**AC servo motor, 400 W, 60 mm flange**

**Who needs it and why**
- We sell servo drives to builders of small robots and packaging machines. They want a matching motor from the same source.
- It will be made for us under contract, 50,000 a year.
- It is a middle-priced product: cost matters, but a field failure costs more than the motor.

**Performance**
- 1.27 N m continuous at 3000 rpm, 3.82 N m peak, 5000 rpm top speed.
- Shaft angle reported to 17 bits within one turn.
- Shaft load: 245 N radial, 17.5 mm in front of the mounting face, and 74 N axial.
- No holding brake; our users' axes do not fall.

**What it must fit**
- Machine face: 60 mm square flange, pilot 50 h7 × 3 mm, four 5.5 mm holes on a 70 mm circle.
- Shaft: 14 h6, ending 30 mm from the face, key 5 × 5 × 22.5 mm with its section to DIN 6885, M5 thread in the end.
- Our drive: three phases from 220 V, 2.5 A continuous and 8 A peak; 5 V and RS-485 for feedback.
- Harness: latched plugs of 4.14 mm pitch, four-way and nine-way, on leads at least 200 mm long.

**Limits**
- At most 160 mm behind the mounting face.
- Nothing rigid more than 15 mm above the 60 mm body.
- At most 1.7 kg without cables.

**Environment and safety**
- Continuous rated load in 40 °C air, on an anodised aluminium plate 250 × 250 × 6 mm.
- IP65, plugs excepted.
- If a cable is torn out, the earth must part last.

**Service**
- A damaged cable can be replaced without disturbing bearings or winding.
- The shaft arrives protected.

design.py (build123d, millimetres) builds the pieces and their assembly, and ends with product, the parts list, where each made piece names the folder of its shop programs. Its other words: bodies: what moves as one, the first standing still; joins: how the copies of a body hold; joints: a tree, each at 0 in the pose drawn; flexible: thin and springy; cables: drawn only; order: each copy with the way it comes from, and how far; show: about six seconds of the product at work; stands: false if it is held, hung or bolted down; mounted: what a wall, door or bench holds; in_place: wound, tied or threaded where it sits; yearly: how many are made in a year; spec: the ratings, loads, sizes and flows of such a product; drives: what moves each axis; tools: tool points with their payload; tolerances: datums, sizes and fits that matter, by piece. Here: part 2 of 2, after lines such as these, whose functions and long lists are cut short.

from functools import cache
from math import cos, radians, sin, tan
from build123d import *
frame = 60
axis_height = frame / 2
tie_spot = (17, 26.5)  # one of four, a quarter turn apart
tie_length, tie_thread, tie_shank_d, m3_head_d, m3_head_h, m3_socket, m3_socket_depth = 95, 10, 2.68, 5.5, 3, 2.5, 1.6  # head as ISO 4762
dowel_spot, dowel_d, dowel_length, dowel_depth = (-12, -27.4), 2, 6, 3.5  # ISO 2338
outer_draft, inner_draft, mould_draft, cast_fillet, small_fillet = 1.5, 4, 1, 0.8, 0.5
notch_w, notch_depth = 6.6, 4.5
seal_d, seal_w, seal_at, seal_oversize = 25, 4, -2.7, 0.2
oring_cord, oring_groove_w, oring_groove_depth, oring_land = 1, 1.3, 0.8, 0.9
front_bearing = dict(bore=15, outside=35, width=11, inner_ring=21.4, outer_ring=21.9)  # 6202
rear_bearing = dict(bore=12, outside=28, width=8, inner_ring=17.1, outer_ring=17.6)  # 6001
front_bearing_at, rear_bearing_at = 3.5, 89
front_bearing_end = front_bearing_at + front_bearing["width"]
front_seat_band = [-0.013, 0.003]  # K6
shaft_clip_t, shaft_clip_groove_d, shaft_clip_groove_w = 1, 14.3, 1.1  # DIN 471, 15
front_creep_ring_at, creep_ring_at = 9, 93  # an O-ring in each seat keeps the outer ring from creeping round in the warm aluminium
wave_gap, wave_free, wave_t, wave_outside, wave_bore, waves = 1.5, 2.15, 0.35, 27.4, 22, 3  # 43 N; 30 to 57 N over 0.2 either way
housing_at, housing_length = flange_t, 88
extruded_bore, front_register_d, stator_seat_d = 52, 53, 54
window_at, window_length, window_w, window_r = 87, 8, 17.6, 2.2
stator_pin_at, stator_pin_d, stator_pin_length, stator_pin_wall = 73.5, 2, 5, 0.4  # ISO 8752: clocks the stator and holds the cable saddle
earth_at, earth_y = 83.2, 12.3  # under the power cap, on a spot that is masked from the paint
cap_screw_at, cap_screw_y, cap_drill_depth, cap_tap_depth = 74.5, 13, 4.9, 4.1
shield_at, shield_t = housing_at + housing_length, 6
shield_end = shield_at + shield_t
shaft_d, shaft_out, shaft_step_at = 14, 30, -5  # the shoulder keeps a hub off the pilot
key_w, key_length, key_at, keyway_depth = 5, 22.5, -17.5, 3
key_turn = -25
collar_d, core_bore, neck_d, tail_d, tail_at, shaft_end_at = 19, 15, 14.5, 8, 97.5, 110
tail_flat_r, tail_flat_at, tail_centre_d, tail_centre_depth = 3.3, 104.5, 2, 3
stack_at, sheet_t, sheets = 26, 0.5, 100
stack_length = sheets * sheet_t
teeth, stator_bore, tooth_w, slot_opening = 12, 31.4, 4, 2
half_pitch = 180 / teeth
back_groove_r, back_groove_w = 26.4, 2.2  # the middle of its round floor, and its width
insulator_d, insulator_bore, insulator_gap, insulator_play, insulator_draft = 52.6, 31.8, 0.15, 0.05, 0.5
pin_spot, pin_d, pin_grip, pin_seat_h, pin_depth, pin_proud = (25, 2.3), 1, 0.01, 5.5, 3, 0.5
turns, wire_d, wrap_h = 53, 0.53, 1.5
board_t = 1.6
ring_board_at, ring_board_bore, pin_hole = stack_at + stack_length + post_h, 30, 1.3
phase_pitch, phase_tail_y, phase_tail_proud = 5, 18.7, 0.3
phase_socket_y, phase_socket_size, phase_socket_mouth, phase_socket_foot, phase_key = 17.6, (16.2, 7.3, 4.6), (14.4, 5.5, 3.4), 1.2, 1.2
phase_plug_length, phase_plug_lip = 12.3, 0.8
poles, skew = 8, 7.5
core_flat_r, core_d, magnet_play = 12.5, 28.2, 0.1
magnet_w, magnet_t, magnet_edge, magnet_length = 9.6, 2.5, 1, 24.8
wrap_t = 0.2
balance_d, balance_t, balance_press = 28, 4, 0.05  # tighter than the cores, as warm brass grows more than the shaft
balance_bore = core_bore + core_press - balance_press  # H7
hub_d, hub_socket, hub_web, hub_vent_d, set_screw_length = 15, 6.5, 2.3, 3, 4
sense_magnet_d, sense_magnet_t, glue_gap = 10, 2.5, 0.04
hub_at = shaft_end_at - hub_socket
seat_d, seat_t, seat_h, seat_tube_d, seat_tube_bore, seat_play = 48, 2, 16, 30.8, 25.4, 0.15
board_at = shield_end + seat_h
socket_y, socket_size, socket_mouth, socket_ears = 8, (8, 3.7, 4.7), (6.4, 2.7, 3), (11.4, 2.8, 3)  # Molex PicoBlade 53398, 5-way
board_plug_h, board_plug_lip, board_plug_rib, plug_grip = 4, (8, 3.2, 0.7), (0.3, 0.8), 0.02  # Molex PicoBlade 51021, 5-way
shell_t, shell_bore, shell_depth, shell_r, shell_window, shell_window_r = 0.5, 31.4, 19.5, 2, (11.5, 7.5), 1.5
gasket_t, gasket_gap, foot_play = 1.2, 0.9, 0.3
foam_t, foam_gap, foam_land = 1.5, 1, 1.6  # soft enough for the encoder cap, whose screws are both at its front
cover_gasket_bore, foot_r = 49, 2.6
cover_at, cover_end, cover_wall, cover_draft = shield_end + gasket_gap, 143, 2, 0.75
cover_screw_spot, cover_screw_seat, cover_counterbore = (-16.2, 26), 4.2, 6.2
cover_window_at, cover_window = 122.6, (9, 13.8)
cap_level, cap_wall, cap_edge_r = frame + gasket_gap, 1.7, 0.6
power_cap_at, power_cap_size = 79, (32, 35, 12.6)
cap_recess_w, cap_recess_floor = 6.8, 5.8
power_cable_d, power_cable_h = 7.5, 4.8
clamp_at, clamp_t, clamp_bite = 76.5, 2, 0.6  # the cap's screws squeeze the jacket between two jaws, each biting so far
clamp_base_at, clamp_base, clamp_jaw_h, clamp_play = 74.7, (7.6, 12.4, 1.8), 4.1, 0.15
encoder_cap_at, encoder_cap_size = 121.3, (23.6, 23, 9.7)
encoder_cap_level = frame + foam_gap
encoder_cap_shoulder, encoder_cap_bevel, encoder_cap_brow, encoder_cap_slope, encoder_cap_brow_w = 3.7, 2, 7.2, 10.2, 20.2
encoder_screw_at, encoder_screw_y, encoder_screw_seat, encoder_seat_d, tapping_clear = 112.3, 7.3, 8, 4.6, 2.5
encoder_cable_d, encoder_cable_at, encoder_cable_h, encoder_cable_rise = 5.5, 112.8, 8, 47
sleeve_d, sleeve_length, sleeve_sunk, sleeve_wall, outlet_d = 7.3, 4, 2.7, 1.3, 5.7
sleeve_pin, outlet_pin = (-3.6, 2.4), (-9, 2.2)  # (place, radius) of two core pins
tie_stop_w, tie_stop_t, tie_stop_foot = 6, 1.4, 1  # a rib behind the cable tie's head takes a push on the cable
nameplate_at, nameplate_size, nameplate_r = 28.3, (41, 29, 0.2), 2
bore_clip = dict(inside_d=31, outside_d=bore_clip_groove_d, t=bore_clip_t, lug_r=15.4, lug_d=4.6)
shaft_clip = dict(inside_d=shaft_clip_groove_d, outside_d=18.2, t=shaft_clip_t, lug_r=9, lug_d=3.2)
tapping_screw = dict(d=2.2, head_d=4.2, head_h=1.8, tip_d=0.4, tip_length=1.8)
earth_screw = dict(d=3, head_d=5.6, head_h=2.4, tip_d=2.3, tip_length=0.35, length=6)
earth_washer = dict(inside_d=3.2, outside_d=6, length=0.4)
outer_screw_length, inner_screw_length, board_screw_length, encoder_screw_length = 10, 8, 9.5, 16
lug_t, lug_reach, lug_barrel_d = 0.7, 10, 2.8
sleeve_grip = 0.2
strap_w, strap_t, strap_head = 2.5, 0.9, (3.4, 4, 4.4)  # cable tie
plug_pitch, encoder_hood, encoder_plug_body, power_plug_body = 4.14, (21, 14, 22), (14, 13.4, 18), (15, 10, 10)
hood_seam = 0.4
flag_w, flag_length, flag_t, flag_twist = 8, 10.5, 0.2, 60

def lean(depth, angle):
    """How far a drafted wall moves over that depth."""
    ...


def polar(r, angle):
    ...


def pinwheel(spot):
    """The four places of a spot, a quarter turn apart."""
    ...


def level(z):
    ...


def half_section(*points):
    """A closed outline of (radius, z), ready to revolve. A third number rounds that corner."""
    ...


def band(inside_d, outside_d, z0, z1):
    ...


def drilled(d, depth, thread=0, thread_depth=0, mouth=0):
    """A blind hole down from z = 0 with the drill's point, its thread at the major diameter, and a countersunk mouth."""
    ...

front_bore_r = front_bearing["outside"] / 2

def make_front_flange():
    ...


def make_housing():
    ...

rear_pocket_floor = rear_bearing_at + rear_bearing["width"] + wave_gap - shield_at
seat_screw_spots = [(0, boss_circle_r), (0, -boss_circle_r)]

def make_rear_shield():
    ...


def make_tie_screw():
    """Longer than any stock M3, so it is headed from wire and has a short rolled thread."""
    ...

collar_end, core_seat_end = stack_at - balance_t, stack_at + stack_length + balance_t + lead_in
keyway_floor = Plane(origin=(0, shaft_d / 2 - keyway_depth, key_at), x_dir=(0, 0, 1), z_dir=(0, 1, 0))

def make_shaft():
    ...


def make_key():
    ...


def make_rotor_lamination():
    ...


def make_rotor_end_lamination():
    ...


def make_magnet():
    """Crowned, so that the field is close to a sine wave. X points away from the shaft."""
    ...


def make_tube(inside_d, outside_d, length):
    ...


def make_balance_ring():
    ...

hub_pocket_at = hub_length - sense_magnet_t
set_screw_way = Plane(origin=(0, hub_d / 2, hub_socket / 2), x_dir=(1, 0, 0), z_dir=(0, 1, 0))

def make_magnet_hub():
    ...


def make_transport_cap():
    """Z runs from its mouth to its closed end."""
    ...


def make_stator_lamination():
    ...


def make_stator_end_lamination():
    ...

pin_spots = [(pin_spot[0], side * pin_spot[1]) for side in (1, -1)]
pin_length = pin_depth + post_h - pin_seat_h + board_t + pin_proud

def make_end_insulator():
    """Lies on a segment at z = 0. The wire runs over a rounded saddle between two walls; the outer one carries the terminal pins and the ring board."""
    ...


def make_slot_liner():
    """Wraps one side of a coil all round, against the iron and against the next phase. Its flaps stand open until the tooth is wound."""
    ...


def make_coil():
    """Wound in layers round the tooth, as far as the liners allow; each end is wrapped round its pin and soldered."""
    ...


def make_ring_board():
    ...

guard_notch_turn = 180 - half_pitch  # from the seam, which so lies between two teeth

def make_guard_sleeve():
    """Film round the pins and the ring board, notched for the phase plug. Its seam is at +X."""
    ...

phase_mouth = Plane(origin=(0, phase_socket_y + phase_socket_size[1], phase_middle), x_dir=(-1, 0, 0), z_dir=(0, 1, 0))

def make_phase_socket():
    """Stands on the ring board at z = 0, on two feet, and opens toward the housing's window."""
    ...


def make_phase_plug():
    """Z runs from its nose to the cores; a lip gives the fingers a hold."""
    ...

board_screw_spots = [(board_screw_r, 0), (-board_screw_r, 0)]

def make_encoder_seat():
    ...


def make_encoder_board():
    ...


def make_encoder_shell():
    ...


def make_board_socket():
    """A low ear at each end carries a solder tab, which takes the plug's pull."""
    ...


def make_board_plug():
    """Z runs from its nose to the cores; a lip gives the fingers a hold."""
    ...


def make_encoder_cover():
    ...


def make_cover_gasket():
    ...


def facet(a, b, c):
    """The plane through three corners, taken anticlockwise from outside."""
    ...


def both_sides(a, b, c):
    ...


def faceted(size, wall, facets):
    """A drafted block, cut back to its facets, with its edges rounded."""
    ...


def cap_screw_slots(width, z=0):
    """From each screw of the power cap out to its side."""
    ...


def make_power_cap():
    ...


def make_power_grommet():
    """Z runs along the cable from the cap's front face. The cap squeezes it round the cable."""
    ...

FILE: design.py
@cache
def make_cable_saddle():
    """The clamp's lower jaw. It stands on the housing, over the stator pin, and reaches into the arch of the cap's jaw."""
    jaw_x = clamp_at - clamp_base_at
    with BuildPart() as saddle:
        with BuildSketch():
            RectangleRounded(*clamp_base[:2], 1)
            with Locations((stator_pin_at - clamp_base_at, 0)):
                Circle(stator_pin_d / 2 + insulator_play, mode=Mode.SUBTRACT)
        extrude(amount=clamp_base[2])
        with BuildSketch(level(clamp_base[2])):
            with Locations((jaw_x, 0)):
                Rectangle(clamp_t, power_cable_d - clamp_play)
        extrude(amount=clamp_jaw_h - clamp_base[2], taper=mould_draft)
        with BuildSketch(Plane.YZ.offset(jaw_x)):
            with Locations((0, gasket_gap + power_cable_h + clamp_bite)):
                Circle(power_cable_d / 2)
        extrude(amount=clamp_t, both=True, mode=Mode.SUBTRACT)
    return saddle.part


def make_power_gasket():
    """One opening takes the cable saddle, the phase plug and the earth lug."""
    lug_room = earth_washer["outside_d"] + 2 * foot_play
    with BuildSketch() as opening:
        with Locations((clamp_base_at - clamp_base[0] / 2 - foot_play - power_cap_at, 0)):
            RectangleRounded(window_at - clamp_base_at + clamp_base[0] / 2, clamp_base[1] + 2 * foot_play, 1, align=(Align.MIN, Align.CENTER))
        with Locations((window_at - power_cap_at, 0)):
            RectangleRounded(window_length, window_w, window_r)
        with Locations((earth_at - power_cap_at, earth_y / 2)):
            SlotCenterToCenter(earth_y, lug_room, rotation=90)
    with BuildPart() as gasket:
        with BuildSketch():
            RectangleRounded(*power_cap_size[:2], cap_edge_r)
            add(cap_screw_slots(2 * (foot_r + foot_play) + 0.8), mode=Mode.SUBTRACT)
            add(opening.sketch, mode=Mode.SUBTRACT)
        extrude(amount=gasket_t)
    return gasket.part


def encoder_cap_body(wall):
    x, y, top = encoder_cap_size[0] / 2, encoder_cap_size[1] / 2, encoder_cap_size[2]
    low, draw_in = encoder_cap_shoulder, lean(encoder_cap_shoulder, mould_draft)
    crest, shoulder = (encoder_cap_slope - x, y - encoder_cap_bevel, top), (draw_in - x, y - draw_in, low)
    brow = (lean(encoder_cap_brow, mould_draft) - x, encoder_cap_brow_w / 2, encoder_cap_brow)
    sides = both_sides((x, y - draw_in, low), shoulder, crest)
    corners = both_sides(crest, shoulder, brow)
    slope = facet(crest, brow, (brow[0], 0, encoder_cap_brow))
    return faceted(encoder_cap_size, wall, [*sides, slope, *corners])


encoder_screw_spots = [(encoder_screw_at - encoder_cap_at, side * encoder_screw_y) for side in (1, -1)]
encoder_cable_way = Vector(-cos(radians(encoder_cable_rise)), 0, sin(radians(encoder_cable_rise)))
encoder_outlet = Plane(origin=(encoder_cable_at - encoder_cap_at, 0, encoder_cable_h), x_dir=(0, 1, 0), z_dir=encoder_cable_way)
sleeve_end = encoder_outlet.offset(-sleeve_sunk - sleeve_length)
sleeve_drill_from = Plane(origin=sleeve_end.origin - encoder_cable_way * sleeve_d, z_dir=-encoder_cable_way)


def encoder_cap_corners(r, z=0):
    """The front corners, to within r of the screws."""
    with BuildSketch(level(z)) as corners:
        with Locations(*[(x + r - 5, y + (5 - r) * (1 if y > 0 else -1)) for x, y in encoder_screw_spots]):
            RectangleRounded(10, 10, r)
    return corners.sketch


@cache
def encoder_cap_room():
    """The inside, with the screw bosses, the block that carries the cable's sleeve, and the stop behind the cable tie."""
    top, block_r = encoder_cap_size[2], sleeve_d / 2 + sleeve_wall
    block_end = sleeve_end.from_local_coords((0, -block_r)).X
    with BuildPart() as block:
        with BuildSketch(level(top)):
            with Locations((block_end, 0)):
                Rectangle(encoder_cap_size[0], 2 * block_r, align=(Align.MAX, Align.CENTER))
        extrude(amount=-top, taper=mould_draft)
        split(bisect_by=sleeve_end, keep=Keep.TOP)
    with BuildPart() as room:
        add(encoder_cap_body(cap_wall))
        extrude(encoder_cap_corners(foot_r + foot_play + foam_land, top), amount=-top, taper=mould_draft, mode=Mode.SUBTRACT)
        add(block.part, mode=Mode.SUBTRACT)
        with BuildSketch(level(top)):
            with Locations((sleeve_end.from_local_coords((0, -encoder_cable_d / 2 - strap_head[0], -strap_head[2])).X, 0)):
                Rectangle(tie_stop_t, tie_stop_w, align=(Align.MIN, Align.CENTER))
                Rectangle(encoder_cap_size[0] / 2, tie_stop_t, align=(Align.MIN, Align.CENTER))
        extrude(amount=tie_stop_foot - top, taper=mould_draft, mode=Mode.SUBTRACT)
    return room.part


@cache
def cored(pin, bore_d, depth, from_above=False):
    """An upright pin's pocket within the slanted bore, which keeps the moulding's wall thin until that is drilled."""
    x, r = pin
    with BuildPart() as pocket:
        with BuildSketch(level(encoder_cap_size[2] if from_above else 0)):
            with Locations((x, 0)):
                Circle(r)
        extrude(amount=encoder_cap_size[2] * (-1 if from_above else 1), taper=mould_draft)
        with Locations(sleeve_drill_from):
            add(drilled(bore_d - 0.3, depth - 0.15), mode=Mode.INTERSECT)
    return pocket.part


sleeve_bore, outlet_bore = (sleeve_d, sleeve_d + sleeve_length), (outlet_d, 3 * sleeve_d)  # (drill, depth)


@cache
def encoder_cap_moulding():
    with BuildPart() as cap:
        add(encoder_cap_body(0))
        with BuildSketch():
            add(encoder_cap_corners(foot_r))
            RectangleRounded(encoder_cap_size[0] - foot_play, encoder_cap_size[1] - foot_play, cap_edge_r, mode=Mode.INTERSECT)
        extrude(amount=-foam_gap)
        add(encoder_cap_room(), mode=Mode.SUBTRACT)
        add(cored(sleeve_pin, *sleeve_bore), mode=Mode.SUBTRACT)
        add(cored(outlet_pin, *outlet_bore, True), mode=Mode.SUBTRACT)
        # level seats for the screw heads on the slope
        with BuildSketch(level(encoder_screw_seat)) as seats:
            with Locations(*encoder_screw_spots):
                Circle(encoder_seat_d / 2)
        extrude(amount=-1.2)
        extrude(seats.sketch, amount=2, mode=Mode.SUBTRACT)
        with BuildSketch(level(encoder_screw_seat)):
            with Locations(*encoder_screw_spots):
                Circle(tapping_clear / 2)
        extrude(amount=-encoder_screw_seat - foam_gap, taper=0.5, mode=Mode.SUBTRACT)
    return cap.part


def make_encoder_cap():
    with BuildPart() as cap:
        add(encoder_cap_moulding())
        # the sleeve goes in from below, against a shoulder; its slanted bore is drilled, not cored
        with Locations(sleeve_drill_from):
            add(drilled(*sleeve_bore), mode=Mode.SUBTRACT)
            add(drilled(*outlet_bore), mode=Mode.SUBTRACT)
    return cap.part


def make_encoder_gasket():
    with BuildPart() as gasket:
        with BuildSketch():
            RectangleRounded(*encoder_cap_size[:2], cap_edge_r)
            add(encoder_cap_corners(foot_r + foot_play), mode=Mode.SUBTRACT)
            with Locations((cover_window_at - encoder_cap_at, 0)):
                RectangleRounded(*cover_window[::-1], 2, mode=Mode.SUBTRACT)
        extrude(amount=foam_t)
    return gasket.part


def make_nameplate():
    with BuildPart() as plate:
        with BuildSketch():
            RectangleRounded(*nameplate_size[:2], nameplate_r)
        extrude(amount=nameplate_size[2])
    return plate.part


# ---------------------------------------------------------------- bought parts

def make_inner_ring(bearing):
    return make_tube(bearing["bore"], bearing["inner_ring"], bearing["width"])


def make_outer_ring(bearing):
    with BuildPart() as ring:
        revolve(band(bearing["outer_ring"], bearing["outside"], 0, bearing["width"]), Axis.Z)
        chamfer(ring.edges().filter_by(GeomType.CIRCLE).sort_by(SortBy.RADIUS)[-2:], 0.3)
    return ring.part


def make_lip_seal():
    """Its face is z = 0; the hollow and the sprung lip look toward the bearing."""
    r, lip = (seal_d + seal_oversize) / 2, front_bearing["bore"] / 2
    with BuildPart() as seal:
        revolve(half_section(
            (lip, 0), (r - 2.4, 0), (r - 2.2, 0.3), (r - 1.4, 0.3), (r - 1.2, 0), (r, 0), (r, seal_w - 0.4), (r - 0.3, seal_w), (r - 1.2, seal_w), (r - 1.2, 1.3), (lip + 1.6, 1.3), (lip + 1.6, seal_w - 0.4),
            (lip + 0.5, seal_w - 0.4), (lip - 0.1, seal_w - 1.2), (lip + 0.5, 1.2), (lip, 0.4)), Axis.Z)
    return seal.part


def make_retaining_ring(inside_d, outside_d, t, lug_r, lug_d):
    with BuildPart() as ring:
        with BuildSketch():
            Circle(outside_d / 2)
            Circle(inside_d / 2, mode=Mode.SUBTRACT)
            Polygon((0, 0), polar(outside_d, 72), polar(outside_d, 108), align=None, mode=Mode.SUBTRACT)
            with Locations(polar(lug_r, 70), polar(lug_r, 110)):
                Circle(lug_d / 2)
                Circle(lug_d / 4, mode=Mode.SUBTRACT)
        extrude(amount=t)
    return ring.part


def make_wave_washer():
    """Drawn at its free height, which is more than its gap."""
    steps, swing = 8, (wave_free - wave_t) / 2
    with BuildPart() as wave:
        for k in range(steps + 1):
            with BuildSketch(Plane.XZ.rotated((0, 0, k * 360 / waves / steps))):
                with Locations(((wave_outside + wave_bore) / 4, swing * cos(radians(k * 360 / steps)))):
                    Rectangle((wave_outside - wave_bore) / 2, wave_t)
        loft()
    with BuildPart() as washer:
        with PolarLocations(0, waves):
            add(wave.part)
    return washer.part


def make_oring(bore):
    with BuildPart() as ring:
        Torus((bore + oring_cord) / 2, oring_cord / 2)
    return ring.part


def make_socket_screw(length):
    """ISO 4762, M3."""
    with BuildPart() as screw:
        revolve(half_section((0, -length), (1.15, -length), (1.5, 0.35 - length), (1.5, 0), (m3_head_d / 2, 0), (m3_head_d / 2, m3_head_h), (0, m3_head_h)), Axis.Z)
        chamfer(screw.edges().group_by(Axis.Z)[-1], 0.3)
        with BuildSketch(level(m3_head_h)):
            RegularPolygon(m3_socket / 2, 6, major_radius=False)
        extrude(amount=-m3_socket_depth, mode=Mode.SUBTRACT)
    return screw.part


def make_set_screw():
    """ISO 4026, M3."""
    with BuildPart() as screw:
        revolve(half_section((0, -set_screw_length), (1.15, -set_screw_length), (1.5, 0.35 - set_screw_length), (1.5, 0), (0, 0)), Axis.Z)
        with BuildSketch():
            RegularPolygon(1.5 / 2, 6, major_radius=False)
        extrude(amount=-m3_socket_depth, mode=Mode.SUBTRACT)
    return screw.part


def make_pan_screw(d, length, head_d, head_h, tip_d, tip_length):
    with BuildPart() as screw:
        revolve(half_section((0, -length), (tip_d / 2, -length), (d / 2, tip_length - length), (d / 2, 0), (head_d / 2, 0), (head_d / 2, head_h), (0, head_h)), Axis.Z)
        fillet(screw.edges().group_by(Axis.Z)[-1], head_h / 2)
        with BuildSketch(level(head_h)):
            with PolarLocations(0, 2, angular_range=180):
                Rectangle(head_d / 2, d / 5)
        extrude(amount=-head_h / 2, mode=Mode.SUBTRACT)
    return screw.part


def make_pin(d, length):
    with BuildPart() as pin:
        Cylinder(d / 2, length, align=(Align.CENTER, Align.CENTER, Align.MIN))
        chamfer(pin.edges().filter_by(GeomType.CIRCLE), 0.2)
    return pin.part


def make_spring_pin():
    """Drawn as it sits in its hole."""
    with BuildPart() as pin:
        add(make_pin(stator_pin_d + plug_grip, stator_pin_length))
        Hole(stator_pin_d / 2 - stator_pin_wall)
        Box(stator_pin_d, 0.1, stator_pin_length, align=(Align.MIN, Align.CENTER, Align.MIN), mode=Mode.SUBTRACT)
    return pin.part


def make_earth_lug():
    """The ring lies on z = 0; the barrel points along +X."""
    with BuildPart() as lug:
        with BuildSketch():
            Circle(2.8)
            Rectangle(lug_reach - 4, 2.4, align=(Align.MIN, Align.CENTER))
            Circle(1.6, mode=Mode.SUBTRACT)
        extrude(amount=lug_t)
        with BuildSketch(Plane.YZ.offset(lug_reach)):
            with Locations((0, lug_barrel_d / 2 + 0.05)):
                Circle(lug_barrel_d / 2)
                Circle(0.8, mode=Mode.SUBTRACT)
        extrude(amount=-5)
    return lug.part


def make_plug(ways, body, hood=None):
    """A latched plug of ways x ways contacts. The cable enters at x = 0 and the contacts point along +X."""
    start = hood[0] if hood else 0
    with BuildPart() as plug:
        if hood:
            Box(*hood, align=(Align.MIN, Align.CENTER, Align.CENTER))
            chamfer(plug.edges().filter_by(Axis.X), 0.6)
            # the hood is two shells, with a seam between them
            with BuildSketch(Plane.XZ):
                with Locations((hood[0] / 2, 0)):
                    Rectangle(hood[0], hood[2])
                with Locations((hood_seam, 0)):
                    Rectangle(hood[0], hood[2] - 2 * hood_seam, align=(Align.MIN, Align.CENTER), mode=Mode.SUBTRACT)
            extrude(amount=hood_seam / 2, both=True, mode=Mode.SUBTRACT)
        with Locations((start, 0, 0)):
            Box(*body, align=(Align.MIN, Align.CENTER, Align.CENTER))
        with BuildSketch(Plane.YZ.offset(start + body[0])):
            with GridLocations(plug_pitch, plug_pitch, ways, ways):
                RectangleRounded(3.6, 3.6, 0.6)
                Circle(1.2, mode=Mode.SUBTRACT)
        extrude(amount=9)
        with BuildSketch(Plane.XY):
            side = -body[1] / 2
            Polygon(*[(start + body[0] + x, side - y) for x, y in [(-4, 0), (-4, 1.6), (-9, 1.6), (-9, 2.8), (7, 2.8), (8, 2), (6, 0.8), (6, 1.6), (-2, 1.6), (-2, 0)]][::-1], align=None)
        extrude(amount=2, both=True)
    return plug.part


def make_cable_tie(cable_d):
    """Drawn tight round a jacket, whose way is Z. Its head, on +X, meets the cap at z = 0 and takes a pull on the cable."""
    with BuildPart() as tie:
        with Locations((0, 0, strap_head[2] / 2)):
            Cylinder(cable_d / 2 + strap_t, strap_w)
            with Locations((cable_d / 2, 0)):
                Box(*strap_head, align=(Align.MIN, Align.CENTER, Align.CENTER))
        Hole(cable_d / 2 - 0.1)
    return tie.part


def make_cable_flag():
    """Tape round the power cable, whose way is Z; its ends are stuck together and hang, twisted, along +X."""
    with BuildPart() as flag:
        Cylinder(power_cable_d / 2 + flag_t, flag_w)
        Box(power_cable_d / 2 + flag_length, 2 * flag_t, flag_w - 1.5, rotation=(flag_twist, 0, 0), align=(Align.MIN, Align.CENTER, Align.CENTER))
        Cylinder(power_cable_d / 2, flag_w, mode=Mode.SUBTRACT)
    return flag.part


# ---------------------------------------------------------------- places

def at(station, spot=(0, 0), turn=0):
    """On the motor's axis, Z to the rear and Y up."""
    return Location(Plane(origin=(station, 0, axis_height), x_dir=(0, 1, 0), z_dir=(1, 0, 0))) * Pos(*spot) * Rot(0, 0, turn)


def point(station, spot=(0, 0)):
    return [station, spot[0], axis_height + spot[1]]


to_front = Rot(0, 180, 0)
power_cap_front = power_cap_at - power_cap_size[0] / 2
encoder_outlet_place = Pos(encoder_cap_at, 0, encoder_cap_level) * Location(encoder_outlet)
board_plug_at = board_at + board_t + socket_size[2] - socket_mouth[2]
ring_board_end = ring_board_at + board_t
phase_plug_place = at(ring_board_end) * Location(phase_mouth.offset(-phase_socket_mouth[1]))
lug_place = Pos(earth_at, earth_y, frame) * Rot(0, 0, -90)
encoder_plug_place = Pos(-69.5, 126.5, 12.3) * Rot(0, 0, 150) * Rot(16, 0, 0)
power_plug_place = Pos(-82.5, 171.5, power_plug_body[2] / 2) * Rot(0, 0, 141)
flag_point, flag_way, flag_hang = (-62, 33, 47.4), Vector(-0.15, 0.93, -0.34), Vector(0.45, -0.55, -0.7)
flag_place = Location(Plane(origin=flag_point, z_dir=flag_way, x_dir=flag_way.cross(flag_hang.cross(flag_way))))
power_jacket_start = (-72, 163, 5)


def cable(d, finish, points_and_ways):
    return {"d": d, "finish": finish, "through": [["frame", [round(v, 2) for v in q], [round(v, 3) for v in Vector(w).normalized()]] for q, w in points_and_ways]}


def lead(d, finish, points, start, end):
    """A cable in an even curve through its points, leaving along start and arriving along end."""
    p = [Vector(q) for q in points]
    ways = [(c - b) / (c - b).length ** 2 + (b - a) / (b - a).length ** 2 for a, b, c in zip(p, p[1:], p[2:])]
    return cable(d, finish, zip(p, [start, *ways, end]))


def on(place, x=0, y=0, z=0):
    return tuple((place * Pos(x, y, z)).position)


def along(place, x=0, y=0, z=0):
    return tuple(Vector(on(place, x, y, z)) - place.position)


def dive(end, heading, r):
    """Points and ways of a core that comes in level, so many degrees off the motor's axis, and bends down to its end."""
    level_way, up = Vector(*polar(1, heading)), Vector(0, 0, 1)
    return [(Vector(end) + (level_way * (s - 1) + up * c) * r, level_way * c - up * s) for c, s in (polar(1, t) for t in (0, 45, 90))]


power_level, power_jacket_end = cap_level + power_cable_h, 80
core_d_power, core_d_signal, core_bend_r, core_fan = 1.3, 0.8, 4, 25
power_cores = {"blue": (1.4, 0), "black": (0, -1.4), "red": (-1.4, 0), "yellow": (0, 1.4)}  # U, V, W and earth (green-yellow): where each lies in the jacket
# The earth core has 30 of slack in this loop and the phases have 2, so it is the last to come taut
earth_loop = [(84.5, -0.8, 68.2), (88.4, -4.2, 68.5), (89.9, -8.6, 67.3), (89, -12.2, 65.3), (86.2, -13.2, 63.6), (83.7, -11.3, 62.6), (83.2, -7, 62), (83.2, -2, 61.6)]
signal_cores = ["grey", "red", "black", "blue", "white"]  # screen, 5 V, 0 V, data +, data -
encoder_jacket_end = -sleeve_sunk - sleeve_length - strap_head[2] - 0.5
service_loop = [(126, 55.5), (135, 46), (138.5, 34), (138.5, 25), (138.2, 20.5), (137, 18), (134.5, 16.9), (132, 18), (130.8, 20.5), (130.5, 25), (130.5, 31), (129, 36.3)]  # (station, height): lets the cover come off far enough to reach the plug

# Supply rails, both from the servo drive, which also holds the fuses, the overload protection and the stop circuit:
#   motor     3 phases from 220 V, 2.5 A rated and 8 A peak: power plug pins 1 to 3 (U, V, W), 0.5 mm2 cores for 150 C, phase plug, ring board J1, 12 coils in star
#   earth     power plug pin 4, ring lug on its own screw in the housing
#   encoder   5 V, 60 mA: encoder plug pins 2 and 3, AWG 28 cores for 150 C, board plug, board socket J1; the angle returns on pins 4 and 5 (RS-485), and pin 1 is the screen
# There is no brake and no fan. The winding has 2.1 ohm a phase and gives 0.53 N m/A hot; at 5000 rpm and rated torque it takes 190 V between the lines.
# At rated load, on an anodised 250 x 250 x 6 plate in air of 40 C, the frame reaches 85 to 105 C, the winding about 120 C and the encoder about 100 C; its socket and plug are for 105 C, its chips for 125 C and its magnet for 150 C.
cables = [
    lead(power_cable_d, "black rubber", [
        (power_jacket_end, 0, power_level), (power_cap_front - 4, 0, power_level), (38, 0, 67.8), (7, 0, 69.3), (-22, 0, 66.8), (-40, 3, 62.4), (-55, 14, 55.3), flag_point,
        (-60.5, 76, 30), (-56.5, 107.5, 16.5), (-57.5, 139, 7.3), power_jacket_start], (-1, 0, 0), along(power_plug_place, 1)),
    lead(encoder_cable_d, "black rubber", [
        on(encoder_outlet_place, z=encoder_jacket_end), on(encoder_outlet_place, z=4), (99, 0, 79), (88, 0, 82.8), (71, 0, 86.2), (45, 0, 88.4), (20, 3.5, 88), (-1, 20.5, 82.3),
        (-19.5, 50, 64.4), (-33.5, 76, 47), (-50, 104, 27.5), on(encoder_plug_place)], encoder_cable_way, along(encoder_plug_place, 1)),
]
for (colour, (y, z)), side in zip(power_cores.items(), (1, 0, -1)):
    contact = on(phase_plug_place, -side * phase_pitch, 0, phase_plug_length)
    cables.append(cable(core_d_power, f"{colour} plastic", [((power_jacket_end, y, power_level + z), (1, 0, 0)), *dive(contact, side * core_fan, core_bend_r)]))
cables.append(lead(core_d_power, "yellow plastic", [(power_jacket_end, 0, power_level + power_cores["yellow"][1]), *earth_loop, on(lug_place, lug_reach, 0, lug_barrel_d / 2)], (1, 0, 0), along(lug_place, -1)))
for k, colour in enumerate(signal_cores):
    y = (k - 2) * 1.25
    cables.append(lead(core_d_signal, f"{colour} plastic", [on(encoder_outlet_place, y * 0.7, 0, encoder_jacket_end), *[(x, y, z) for x, z in service_loop], point(board_plug_at + board_plug_h, (y, socket_y))], -encoder_cable_way, (-1, 0, 0)))
for k, (colour, (y, z)) in enumerate(power_cores.items()):
    cables.append(lead(core_d_power, f"{colour} plastic", [Vector(power_jacket_start) + Vector(along(power_plug_place, 0, y, z)), on(power_plug_place, 0, plug_pitch * (k % 2 - 0.5), plug_pitch * (0.5 - k // 2))], along(power_plug_place, 1), along(power_plug_place, 1)))


def copies(name, count):
    return [f"{name}-{k + 1}" for k in range(count)]


def put(names, way, travel):
    return {"put": [names] if isinstance(names, str) else names, "from": list(way), "travel": travel}


def in_lots(names, size):
    return [names[k:k + size] for k in range(0, len(names), size)]


def packs(name, end_name, count, size):
    """Each pack's sheets in the order in which the die stacks them."""
    return [[*lot, last] for lot, last in zip(in_lots(copies(name, count * (size - 1)), size - 1), copies(end_name, count))]


def stacked(pack, way):
    return [{"put": [pack[0]]}, *[put(sheet, way, 1) for sheet in pack[1:]]]


rear, front, above, key_way = (1, 0, 0), (-1, 0, 0), (0, 0, 1), (0, *polar(1, 90 + key_turn))
tooth_angles = [2 * k * half_pitch for k in range(teeth)]
stator_packs, rotor_packs = packs("Stator lamination", "Stator end lamination", teeth, sheets), packs("Rotor lamination", "Rotor end lamination", 2, sheets // 2)
rotor_sheets = rotor_packs[0] + rotor_packs[1]
coils, magnets = copies("Coil", teeth), copies("Magnet", 2 * poles)
insulators, liners, pins = (in_lots(copies(name, 2 * teeth), 2) for name in ("End insulator", "Slot liner", "Terminal pin"))  # a pair for each tooth
magnet_angles = [key_turn + k * 360 / poles + side * skew / 2 for side in (1, -1) for k in range(poles)]

product = {
    "name": "AC servo motor, 60 mm flange, 400 W",
    "yearly": 50000,
    "pieces": {
        "Front flange": {"folder": "front_flange", "material": "aluminium A380", "finish": "black paint"},  # its turned face and pilot stay bright
        "Housing": {"folder": "housing", "material": "aluminium 6063-T6", "finish": "black paint"},
        "Rear shield": {"folder": "rear_shield", "material": "aluminium A380", "finish": "black paint",
                        "threads": [{"male": False, "d": 3, "pitch": 0.5, "from": [*spot, 0], "to": [*spot, shield_t]} for spot in pinwheel(tie_spot)]},
        "Tie screw": {"folder": "tie_screw", "material": "bolt steel 23MnB4", "finish": "blackened steel",
                      "threads": [{"male": True, "d": 3, "pitch": 0.5, "from": [0, 0, -tie_length], "to": [0, 0, tie_thread - tie_length]}]},
        "Shaft": {"folder": "shaft", "material": "steel C45", "finish": "steel"},
        "Stator lamination": {"folder": "stator_lamination", "material": "electrical steel M400-50A", "finish": "steel"},
        "Stator end lamination": {"folder": "stator_end_lamination", "material": "electrical steel M400-50A", "finish": "steel"},
        "Rotor lamination": {"folder": "rotor_lamination", "material": "electrical steel M400-50A", "finish": "steel"},
        "Rotor end lamination": {"folder": "rotor_end_lamination", "material": "electrical steel M400-50A", "finish": "steel"},
        "End insulator": {"folder": "end_insulator", "material": "PA6-GF30 V0", "finish": "#e8e0c8 plastic"},
        "Slot liner": {"folder": "slot_liner", "material": "PET", "finish": "white plastic"},  # liner and sleeve are class F polyester laminate
        "Guard sleeve": {"folder": "guard_sleeve", "material": "PET", "finish": "white plastic"},
        "Ring board": {"folder": "ring_board", "material": "FR4", "finish": "green plastic"},
        "Balance ring": {"folder": "balance_ring", "material": "brass C360", "finish": "brass"},
        "Magnet hub": {"folder": "magnet_hub", "material": "brass C360", "finish": "brass",
                       "threads": [{"male": False, "d": 3, "pitch": 0.5, "from": [0, hub_d / 2, hub_socket / 2], "to": [0, tail_d / 2, hub_socket / 2]}]},
        "Encoder seat": {"folder": "encoder_seat", "material": "PBT-GF30", "finish": "black plastic"},
        "Encoder board": {"folder": "encoder_board", "material": "FR4", "finish": "green plastic"},
        "Encoder shell": {"folder": "encoder_shell", "material": "steel DC01", "finish": "zinc steel"},
        "Encoder cover": {"folder": "encoder_cover", "material": "PBT-GF30 V0", "finish": "#26282b plastic"},
        "Power cap": {"folder": "power_cap", "material": "PBT-GF30 V0", "finish": "#26282b plastic"},
        "Cable saddle": {"folder": "cable_saddle", "material": "PBT-GF30 V0", "finish": "#26282b plastic"},
        "Encoder cap": {"folder": "encoder_cap", "material": "PBT-GF30 V0", "finish": "#26282b plastic"},
        "Cover gasket": {"folder": "cover_gasket", "material": "rubber HNBR", "finish": "black rubber"},
        "Power gasket": {"folder": "power_gasket", "material": "rubber HNBR", "finish": "black rubber"},
        "Encoder gasket": {"folder": "encoder_gasket", "material": "foam", "finish": "black rubber"},  # closed-cell EPDM
        "Power grommet": {"folder": "power_grommet", "material": "rubber HNBR", "finish": "black rubber"},
        "Nameplate": {"folder": "nameplate", "material": "PET", "finish": "#c9ccd2 plastic"},
        "Transport cap": {"folder": "transport_cap", "material": "LDPE", "finish": "clear", "flexible": True},
        "Coil": {"bought": f"enamelled copper winding wire {wire_d} mm, grade 2, class F, {turns} turns", "material": "copper", "finish": "copper", "grams": 13.8},  # drawn as one solid
        "Terminal pin": {"bought": "tinned bobbin pin 1 x 7.2 with a knurled shank", "material": "brass C260", "finish": "tin", "grams": 0.05},  # drawn smooth
        "Phase socket": {"bought": "3-way keyed side-entry socket, 5 pitch, 400 V 10 A, 150 C", "material": "PPS-GF40", "finish": "#e8e0c8 plastic", "grams": 0.8},
        "Phase plug": {"bought": "3-way keyed crimp plug with friction lock, 5 pitch, 400 V 10 A, 150 C", "material": "PPS-GF40", "finish": "white plastic", "grams": 0.9},
        "Stator pin": {"bought": "slotted spring pin ISO 8752 2x5", "material": "spring steel", "finish": "blackened steel", "grams": 0.08},
        "Magnet": {"bought": "crowned NdFeB magnet N45SH 24.8 x 9.6 x 2.5, oriented through its thickness, unmagnetised", "material": "neodymium", "finish": "nickel", "grams": 3.6},
        "Rotor wrap": {"bought": "glass-fibre banding tape with epoxy, 0.2 mm", "material": "glass fibre", "finish": "#c9c48a plastic", "grams": 1.8},
        "Encoder magnet": {"bought": "diametrically magnetised two-pole NdFeB disc 10 x 2.5, N35SH, 150 C", "material": "neodymium", "finish": "nickel", "grams": 1.5},
        # each bearing is sealed, and drawn as two rings without its balls
        "Front bearing inner ring": {"bought": "BEARING 6202"},
        "Front bearing outer ring": {"bought": "BEARING 6202"},
        "Rear bearing inner ring": {"bought": "BEARING 6001"},
        "Rear bearing outer ring": {"bought": "BEARING 6001"},
        "Bore retaining ring": {"bought": "retaining ring DIN 472 35x1.5", "material": "spring steel", "finish": "blackened steel", "grams": 3.5, "flexible": True},
        "Shaft retaining ring": {"bought": "retaining ring DIN 471 15x1", "material": "spring steel", "finish": "blackened steel", "grams": 0.7, "flexible": True},
        "Wave washer": {"bought": "bearing preload wave washer 22x27.4x0.35, 43 N at 1.5 high", "material": "spring steel", "finish": "blackened steel", "grams": 0.5, "flexible": True},
        "Lip seal": {"bought": "radial shaft seal TC 15x25x4 FKM", "material": "rubber FKM", "finish": "black rubber", "grams": 2.5},
        "Front O-ring": {"bought": "ORING 51x1", "material": "rubber HNBR"},
        "Rear O-ring": {"bought": "ORING 52x1", "material": "rubber HNBR"},
        "Bearing O-ring": {"bought": "ORING 28x1", "material": "rubber HNBR"},
        "Front bearing O-ring": {"bought": "ORING 35x1", "material": "rubber HNBR"},
        "Key": {"bought": "parallel key DIN 6885 A 5x5x22.5", "material": "steel C45", "finish": "steel", "grams": 4.2},
        "Dowel": {"bought": "ISO2338 2x6"},
        "Cover screw": {"bought": "ISO4762 M3x10", "finish": "blackened steel"},
        "Power cap screw": {"bought": "ISO4762 M3x10", "finish": "blackened steel"},
        "Seat screw": {"bought": "ISO4762 M3x8"},
        "Hub screw": {"bought": "ISO4026 M3x4"},
        "Earth screw": {"bought": "ISO7045 M3x6"},

        "Earth washer": {"bought": "serrated lock washer DIN 6798 A 3.2", "material": "spring steel", "finish": "zinc steel", "grams": 0.06},
        "Earth lug": {"bought": "crimp ring terminal M3, 0.5 mm2", "material": "copper", "finish": "tin", "grams": 0.3},
        "Board screw": {"bought": "TAPPING 2.2x9.5"},
        "Encoder cap screw": {"bought": "TAPPING 2.2x16", "finish": "blackened steel"},
        "Board socket": {"bought": "Molex PicoBlade socket 53398-0571, vertical, 5-way, 125 V 1 A, 105 C", "material": "nylon PA46", "finish": "#e8e0c8 plastic", "grams": 0.2},
        "Board plug": {"bought": "Molex PicoBlade plug 51021-0500 with 50079 crimps, 5-way, 125 V 1 A, 105 C", "material": "PBT", "finish": "white plastic", "grams": 0.2},
        "Encoder grommet": {"bought": "rubber sleeve grommet 5.3x7.5x4", "material": "rubber NBR", "finish": "black rubber", "grams": 0.2},
        "Encoder cable tie": {"bought": "heat-stabilised cable tie 100 x 2.5, 80 N, cut off", "material": "PA6", "finish": "white plastic", "grams": 0.1},
        "Encoder plug": {"bought": "9-way latched plug with hood, 4.14 pitch, 600 V 5 A", "material": "PA6", "finish": "black plastic", "grams": 9},
        "Power plug": {"bought": "4-way latched plug, 4.14 pitch, 600 V 9 A", "material": "PA6", "finish": "#e8e4d8 plastic", "grams": 3},
        "Cable flag": {"bought": "self-adhesive cable flag label", "material": "PVC", "finish": "#d8c030 plastic", "grams": 0.1},
    },
    "bodies": {
        "frame": ["Housing-1"],
        "rotor": ["Shaft-1", "Key-1", *rotor_sheets, *magnets, "Rotor wrap-1", "Balance ring-1", "Balance ring-2", "Front bearing inner ring-1", "Rear bearing inner ring-1",
                  "Shaft retaining ring-1", "Magnet hub-1", "Hub screw-1", "Encoder magnet-1", "Transport cap-1"],
    },
    "joins": [
        *[[a, b, "press"] for pack in stator_packs + rotor_packs for a, b in zip(pack, pack[1:])],  # the interlocks
        *[[sheet, "Shaft-1", "press"] for sheet in rotor_sheets],
        # the wound stator is dipped in varnish, baked, and shrunk into the housing as one ring; one sheet is listed for all
        [stator_packs[0][0], "Housing-1", "press"],
        *[[pair[0], other[1], "glue"] for pair, other in zip(liners, liners[1:] + liners[:1])],
        *[[insulator, sheet, "glue"] for pair, pack in zip(insulators, stator_packs) for insulator, sheet in zip(pair, (pack[0], pack[-1]))],
        *[[coil, liner, "glue"] for coil, pair in zip(coils, liners) for liner in pair],
        *[[coil, insulator, "tie"] for coil, pair in zip(coils, insulators) for insulator in pair],
        *[join for coil, (_, insulator), pair in zip(coils, insulators, pins) for pin in pair for join in ([pin, insulator, "press"], [pin, coil, "solder"], [pin, "Ring board-1", "solder"])],
        ["Phase socket-1", "Ring board-1", "solder"], ["Phase plug-1", "Phase socket-1", "press"],
        ["Guard sleeve-1", "Ring board-1", "glue"],
        ["Stator pin-1", "Housing-1", "press"],
        # each magnet is also glued to the fifty sheets under it; only its bond to the wrap is listed
        *[[magnet, "Rotor wrap-1", "glue"] for magnet in magnets],
        ["Balance ring-1", "Shaft-1", "press"], ["Balance ring-2", "Shaft-1", "press"],
        ["Front bearing inner ring-1", "Shaft-1", "press"], ["Rear bearing inner ring-1", "Shaft-1", "press"],
        ["Key-1", "Shaft-1", "press"], ["Transport cap-1", "Shaft-1", "press"],
        ["Encoder magnet-1", "Magnet hub-1", "glue"],
        ["Lip seal-1", "Front flange-1", "press"],
        ["Bearing O-ring-1", "Rear bearing outer ring-1", "press"],  # squeezed by a fifth in the shield's groove; the ring still slides in it
        ["Front bearing O-ring-1", "Front bearing outer ring-1", "press"],  # squeezed by a fifth in the flange's groove
        ["Dowel-1", "Front flange-1", "press"], ["Dowel-2", "Rear shield-1", "press"],  # m6 in reamed holes, and shut in by the housing; drawn size on size
        ["Board socket-1", "Encoder board-1", "solder"],
        ["Board plug-1", "Board socket-1", "press"],  # it is held by its own friction lock
        ["Encoder grommet-1", "Encoder cap-1", "press"],
        ["Nameplate-1", "Housing-1", "glue"],
        # hub, seat, cover and power cap screws go in with thread locker, which is not listed
    ],
    "joints": [{"name": "shaft", "type": "hinge", "on": "frame", "moves": "rotor", "at": point(front_bearing_at + front_bearing["width"] / 2), "axis": [1, 0, 0]}],
    "drives": [{"joint": "shaft", "by": ["Coil-1", "Magnet-1"], "rated": 1.27, "peak": 3.82, "speed": 30000, "brake": False}],  # top speed, 5000 rpm; rated at 3000
    "tools": [{"on": "Shaft-1", "at": point(key_at), "payload_kg": 25}],  # the allowed radial load, 245 N
    "cables": cables,
    "order": [
        # the packs come out of the dies finished
        *[{"group": f"tooth pack {k}", "steps": stacked(pack, rear)} for k, pack in enumerate(stator_packs)],
        *[{"group": name, "steps": stacked(pack, way)} for name, pack, way in zip(("front core", "rear core"), rotor_packs, (rear, front))],
        # each tooth is wound in the open, and the liners' flaps are then folded shut over the coil
        *[{"group": f"segment {k}", "steps": [
            {"put": [f"@tooth pack {k}"]},
            put(insulators[k][0], front, 5), put(insulators[k][1], rear, 5), put(pins[k], rear, 8),
            *[put(liner, (0, *polar(1, angle + side)), 8) for liner, side in zip(liners[k], (90, -90))],
            {"put": [coils[k]], "in_place": "wound"}]} for k, angle in enumerate(tooth_angles)],
        {"group": "ring", "steps": [{"put": ["Ring board-1"]}, put("Phase socket-1", rear, 8)]},
        # the segments are closed round a mandrel, tongue in groove; all joints are soldered before the dip, with the socket's mouth capped
        {"group": "stator", "steps": [
            {"put": ["@segment 0"]}, *[put(f"@segment {k}", rear, 75) for k in range(1, teeth)],
            put("@ring", rear, 10), put("Guard sleeve-1", rear, 20)]},
        # the bore's retaining ring goes in with straight pliers while the hub is still open
        {"group": "flange", "steps": [
            {"put": ["Front flange-1"]}, put("Dowel-1", rear, 15), put("Front O-ring-1", rear, 15), put("Front bearing O-ring-1", rear, 15),
            put(["Front bearing inner ring-1", "Front bearing outer ring-1"], rear, 20), put("Bore retaining ring-1", rear, 10)]},
        {"group": "rotor", "steps": [
            {"put": ["Shaft-1"]},
            put("Balance ring-1", rear, 90), put("@front core", rear, 85), put("@rear core", rear, 60), put("Balance ring-2", rear, 35),
            *[put(magnet, (0, *polar(1, a)), 8) for magnet, a in zip(magnets, magnet_angles)],
            {"put": ["Rotor wrap-1"], "in_place": "wound"},  # once cured, the rotor is balanced, and magnetised in a fixture: eight poles, north and south in turn
            put(["Rear bearing inner ring-1", "Rear bearing outer ring-1"], rear, 25),
            put("@flange", front, 55),  # a tube through the seal's bore presses on the inner ring only
            put("Shaft retaining ring-1", front, 40)]},
        {"group": "shield", "steps": [
            {"put": ["Rear shield-1"]}, put("Dowel-2", front, 12), put("Rear O-ring-1", front, 12), put("Wave washer-1", front, 15), put("Bearing O-ring-1", front, 10)]},
        {"put": ["Housing-1"]}, put("Stator pin-1", above, 10),
        put("@stator", rear, 85),  # the groove in line with the socket runs on the stator pin
        put("@shield", rear, 15),
        put("@rotor", front, 110),
        put(copies("Tie screw", 4), front, 105),
        put("Lip seal-1", front, 35),
        put("Power gasket-1", above, 10), put("Cable saddle-1", above, 10),
        # the power cable comes finished, with its grommet, lug and phase plug on it
        put("Earth lug-1", above, 10), put("Earth washer-1", above, 10), put("Earth screw-1", above, 12),
        put("Phase plug-1", above, 15), put("Power grommet-1", above, 10),
        put("Power cap-1", above, 20), put(copies("Power cap screw", 2), above, 20),
        {"group": "hub", "steps": [{"put": ["Magnet hub-1"]}, put("Encoder magnet-1", rear, 10)]},
        put("@hub", rear, 10), put("Hub screw-1", key_way, 10),
        put("Encoder seat-1", rear, 25),
        {"group": "board", "steps": [{"put": ["Encoder board-1"]}, put("Board socket-1", rear, 8)]},
        put("@board", rear, 10), put(copies("Board screw", 2), rear, 15),
        put("Encoder shell-1", rear, 25), put(copies("Seat screw", 2), rear, 30),
        put("Board plug-1", rear, 10),  # its lead has already been passed through the encoder cap, both gaskets and the cover
        put("Cover gasket-1", rear, 30), put("Encoder cover-1", rear, 40), put(copies("Cover screw", 4), rear, 50),
        put("Encoder gasket-1", above, 10),
        {"group": "outlet", "steps": [{"put": ["Encoder cap-1"]}, put("Encoder grommet-1", -encoder_cable_way, 12), {"put": ["Encoder cable tie-1"], "in_place": "tied"}]},
        put("@outlet", above, 15), put(copies("Encoder cap screw", 2), above, 22),
        # direct current from U to V and W now holds the rotor on a pole, and the encoder stores that angle as its zero
        put("Key-1", key_way, 10), put("Transport cap-1", front, 35), put("Nameplate-1", above, 3),
        put(["Encoder plug-1", "Power plug-1"], above, 20), {"put": ["Cable flag-1"], "in_place": "wound"},
    ],
    "show": [{"move": {"shaft": 90}, "seconds": 0.8}, {"move": {"shaft": 270}, "seconds": 1}, {"move": {"shaft": 0}, "seconds": 1.2}, {"move": {"shaft": 1440}, "seconds": 3, "steady": True}],
    "tolerances": {
        "Housing": {"features": [{"at": [0, -stator_seat_d / 2, housing_length / 2], "size": "JS6"}]},  # the stator's seat still grips when it is hot
        "Front flange": {"features": [{"at": [0, front_bore_r, front_bearing_at + front_bearing["width"] * quarter / 4], "size": front_seat_band} for quarter in (1, 3)]},  # both lands of the bearing's seat
        "Balance ring": {"features": [{"at": [0, balance_bore / 2, balance_t / 2], "size": "H7"}]},  # it still grips when it is hot
    },
    "stands": False,
    "mounted": ["Front flange-1"],
    "spec": {
        "grams": 1480,
        "volts": 220, "watts": 400, "ip": 65,  # without the plugs
        "mates": [["Front flange-1", "PCD 70"], ["Shaft-1", "M5"]],
        "loads": [{"on": "Shaft-1", "newtons": 245, "way": [0, 0, -1], "at": point(key_at)}, {"on": "Shaft-1", "newtons": 74, "way": [1, 0, 0], "at": point(-shaft_out)}, {"joint": "shaft", "newton_metres": 3.82}],
    },
}

if __name__ == "__main__":
    stator_lamination, rotor_lamination, end_insulator = make_stator_lamination(), make_rotor_lamination(), make_end_insulator()
    stator_end_lamination, rotor_end_lamination = make_stator_end_lamination(), make_rotor_end_lamination()
    slot_liner, coil, terminal_pin = make_slot_liner(), make_coil(), make_pin(pin_d, pin_length)
    magnet, balance_ring, dowel = make_magnet(), make_balance_ring(), make_pin(dowel_d, dowel_length)
    tie_screw, outer_screw, inner_screw = make_tie_screw(), make_socket_screw(outer_screw_length), make_socket_screw(inner_screw_length)
    board_screw, cap_screw = make_pan_screw(length=board_screw_length, **tapping_screw), make_pan_screw(length=encoder_screw_length, **tapping_screw)
    stack_middle, stack_end, groove_middle = stack_at + stack_length / 2, stack_at + stack_length, oring_land + oring_groove_w / 2
    cores = [at(stack_at, turn=key_turn), at(stack_end, turn=key_turn) * to_front]
    wrap_bore, gasket_level = 2 * (core_flat_r + magnet_t), frame + (gasket_gap - gasket_t) / 2
    assembly = Compound(children=[
        at(0) * make_front_flange(),  # Front flange-1
        at(housing_at) * make_housing(),  # Housing-1
        at(shield_at) * make_rear_shield(),  # Rear shield-1
        *[at(notch_depth, spot) * to_front * tie_screw for spot in pinwheel(tie_spot)],  # Tie screw
        *[at(station - dowel_length / 2, dowel_spot) * dowel for station in (housing_at, shield_at)],  # Dowel
        at(housing_at + groove_middle) * make_oring(front_register_d - 2 * oring_cord),  # Front O-ring-1
        at(shield_at - groove_middle) * make_oring(stator_seat_d - 2 * oring_cord),  # Rear O-ring-1
        at(creep_ring_at) * make_oring(rear_bearing["outside"]),  # Bearing O-ring-1
        at(front_creep_ring_at) * make_oring(front_bearing["outside"]),  # Front bearing O-ring-1
        at(seal_at) * make_lip_seal(),  # Lip seal-1
        *[at(stack_at + k * sheet_t, turn=a) * stator_lamination for a in tooth_angles for k in range(sheets - 1)],  # Stator lamination
        *[at(stack_end - sheet_t, turn=a) * stator_end_lamination for a in tooth_angles],  # Stator end lamination
        *[at(station, turn=a) * Rot(flip, 0, 0) * end_insulator for a in tooth_angles for station, flip in ((stack_at, 180), (stack_end, 0))],  # End insulator
        *[at(stack_middle, turn=a) * Rot(flip, 0, 0) * slot_liner for a in tooth_angles for flip in (0, 180)],  # Slot liner
        *[at(stack_middle, turn=a) * coil for a in tooth_angles],  # Coil
        *[at(stack_end + pin_seat_h - pin_depth, turn=a) * Pos(*spot) * terminal_pin for a in tooth_angles for spot in pin_spots],  # Terminal pin
        at(ring_board_at) * make_ring_board(),  # Ring board-1
        at(ring_board_end) * make_phase_socket(),  # Phase socket-1
        phase_plug_place * make_phase_plug(),  # Phase plug-1
        at(stack_end, turn=90 - guard_notch_turn) * make_guard_sleeve(),  # Guard sleeve-1
        Pos(stator_pin_at, 0, axis_height + back_groove_r) * make_spring_pin(),  # Stator pin-1
        lug_place * make_earth_lug(),  # Earth lug-1
        lug_place * Pos(0, 0, lug_t) * make_tube(**earth_washer),  # Earth washer-1
        lug_place * Pos(0, 0, lug_t + earth_washer["length"]) * make_pan_screw(**earth_screw),  # Earth screw-1
        at(0, turn=key_turn) * make_shaft(),  # Shaft-1
        at(0, turn=key_turn) * Location(keyway_floor) * make_key(),  # Key-1
        at(shaft_step_at, turn=key_turn) * to_front * make_transport_cap(),  # Transport cap-1
        *[at(station) * balance_ring for station in (collar_end, stack_end)],  # Balance ring
        *[core * Pos(0, 0, k * sheet_t) * rotor_lamination for core in cores for k in range(sheets // 2 - 1)],  # Rotor lamination
        *[core * Pos(0, 0, stack_length / 2 - sheet_t) * rotor_end_lamination for core in cores],  # Rotor end lamination
        *[at(stack_at + (k // poles + 0.5) * stack_length / 2 - magnet_length / 2, turn=a) * Pos(core_flat_r, 0) * magnet for k, a in enumerate(magnet_angles)],  # Magnet
        at(stack_at) * make_tube(wrap_bore, wrap_bore + 2 * wrap_t, stack_length),  # Rotor wrap-1
        at(front_bearing_at) * make_inner_ring(front_bearing),  # Front bearing inner ring-1
        at(front_bearing_at) * make_outer_ring(front_bearing),  # Front bearing outer ring-1
        at(rear_bearing_at) * make_inner_ring(rear_bearing),  # Rear bearing inner ring-1
        at(rear_bearing_at) * make_outer_ring(rear_bearing),  # Rear bearing outer ring-1
        at(front_bearing_end) * make_retaining_ring(**bore_clip),  # Bore retaining ring-1
        at(front_bearing_at - shaft_clip_t) * make_retaining_ring(**shaft_clip),  # Shaft retaining ring-1
        at(shield_at + rear_pocket_floor - wave_gap / 2) * make_wave_washer(),  # Wave washer-1
        at(hub_at, turn=key_turn) * make_magnet_hub(),  # Magnet hub-1
        at(hub_at, turn=key_turn) * Location(set_screw_way.offset(tail_flat_r + set_screw_length - hub_d / 2)) * make_set_screw(),  # Hub screw-1
        at(hub_at + hub_pocket_at) * make_pin(sense_magnet_d, sense_magnet_t),  # Encoder magnet-1
        at(shield_end) * make_encoder_seat(),  # Encoder seat-1
        at(board_at) * make_encoder_board(),  # Encoder board-1
        *[at(board_at + board_t, spot) * board_screw for spot in board_screw_spots],  # Board screw
        at(board_at + board_t, (0, socket_y)) * make_board_socket(),  # Board socket-1
        at(board_plug_at, (0, socket_y)) * make_board_plug(),  # Board plug-1
        at(shield_end + seat_t) * make_encoder_shell(),  # Encoder shell-1
        *[at(shield_end + seat_t + shell_t, spot) * inner_screw for spot in seat_screw_spots],  # Seat screw
        at(shield_end + (gasket_gap - gasket_t) / 2) * make_cover_gasket(),  # Cover gasket-1
        at(cover_at) * make_encoder_cover(),  # Encoder cover-1
        *[at(cover_at + cover_screw_seat, spot) * outer_screw for spot in pinwheel(cover_screw_spot)],  # Cover screw
        Pos(power_cap_at, 0, gasket_level) * make_power_gasket(),  # Power gasket-1
        at(power_cap_front, (0, cap_level - axis_height)) * make_power_grommet(),  # Power grommet-1
        Pos(clamp_base_at, 0, frame) * make_cable_saddle(),  # Cable saddle-1
        Pos(power_cap_at, 0, cap_level) * make_power_cap(),  # Power cap-1
        *[Pos(cap_screw_at, side * cap_screw_y, cap_level + cap_recess_floor) * outer_screw for side in (1, -1)],  # Power cap screw
        Pos(encoder_cap_at, 0, frame + (foam_gap - foam_t) / 2) * make_encoder_gasket(),  # Encoder gasket-1
        Pos(encoder_cap_at, 0, encoder_cap_level) * make_encoder_cap(),  # Encoder cap-1
        encoder_outlet_place * Pos(0, 0, -sleeve_sunk - sleeve_length) * make_tube(encoder_cable_d - sleeve_grip, sleeve_d + sleeve_grip, sleeve_length),  # Encoder grommet-1
        encoder_outlet_place * Pos(0, 0, -sleeve_sunk - sleeve_length) * to_front * Rot(0, 0, -90) * make_cable_tie(encoder_cable_d),  # Encoder cable tie-1
        *[Pos(encoder_screw_at, side * encoder_screw_y, encoder_cap_level + encoder_screw_seat) * cap_screw for side in (1, -1)],  # Encoder cap screw
        Pos(nameplate_at, 0, frame) * make_nameplate(),  # Nameplate-1
        encoder_plug_place * make_plug(3, encoder_plug_body, encoder_hood),  # Encoder plug-1
        power_plug_place * make_plug(2, power_plug_body),  # Power plug-1
        flag_place * make_cable_flag(),  # Cable flag-1
    ])
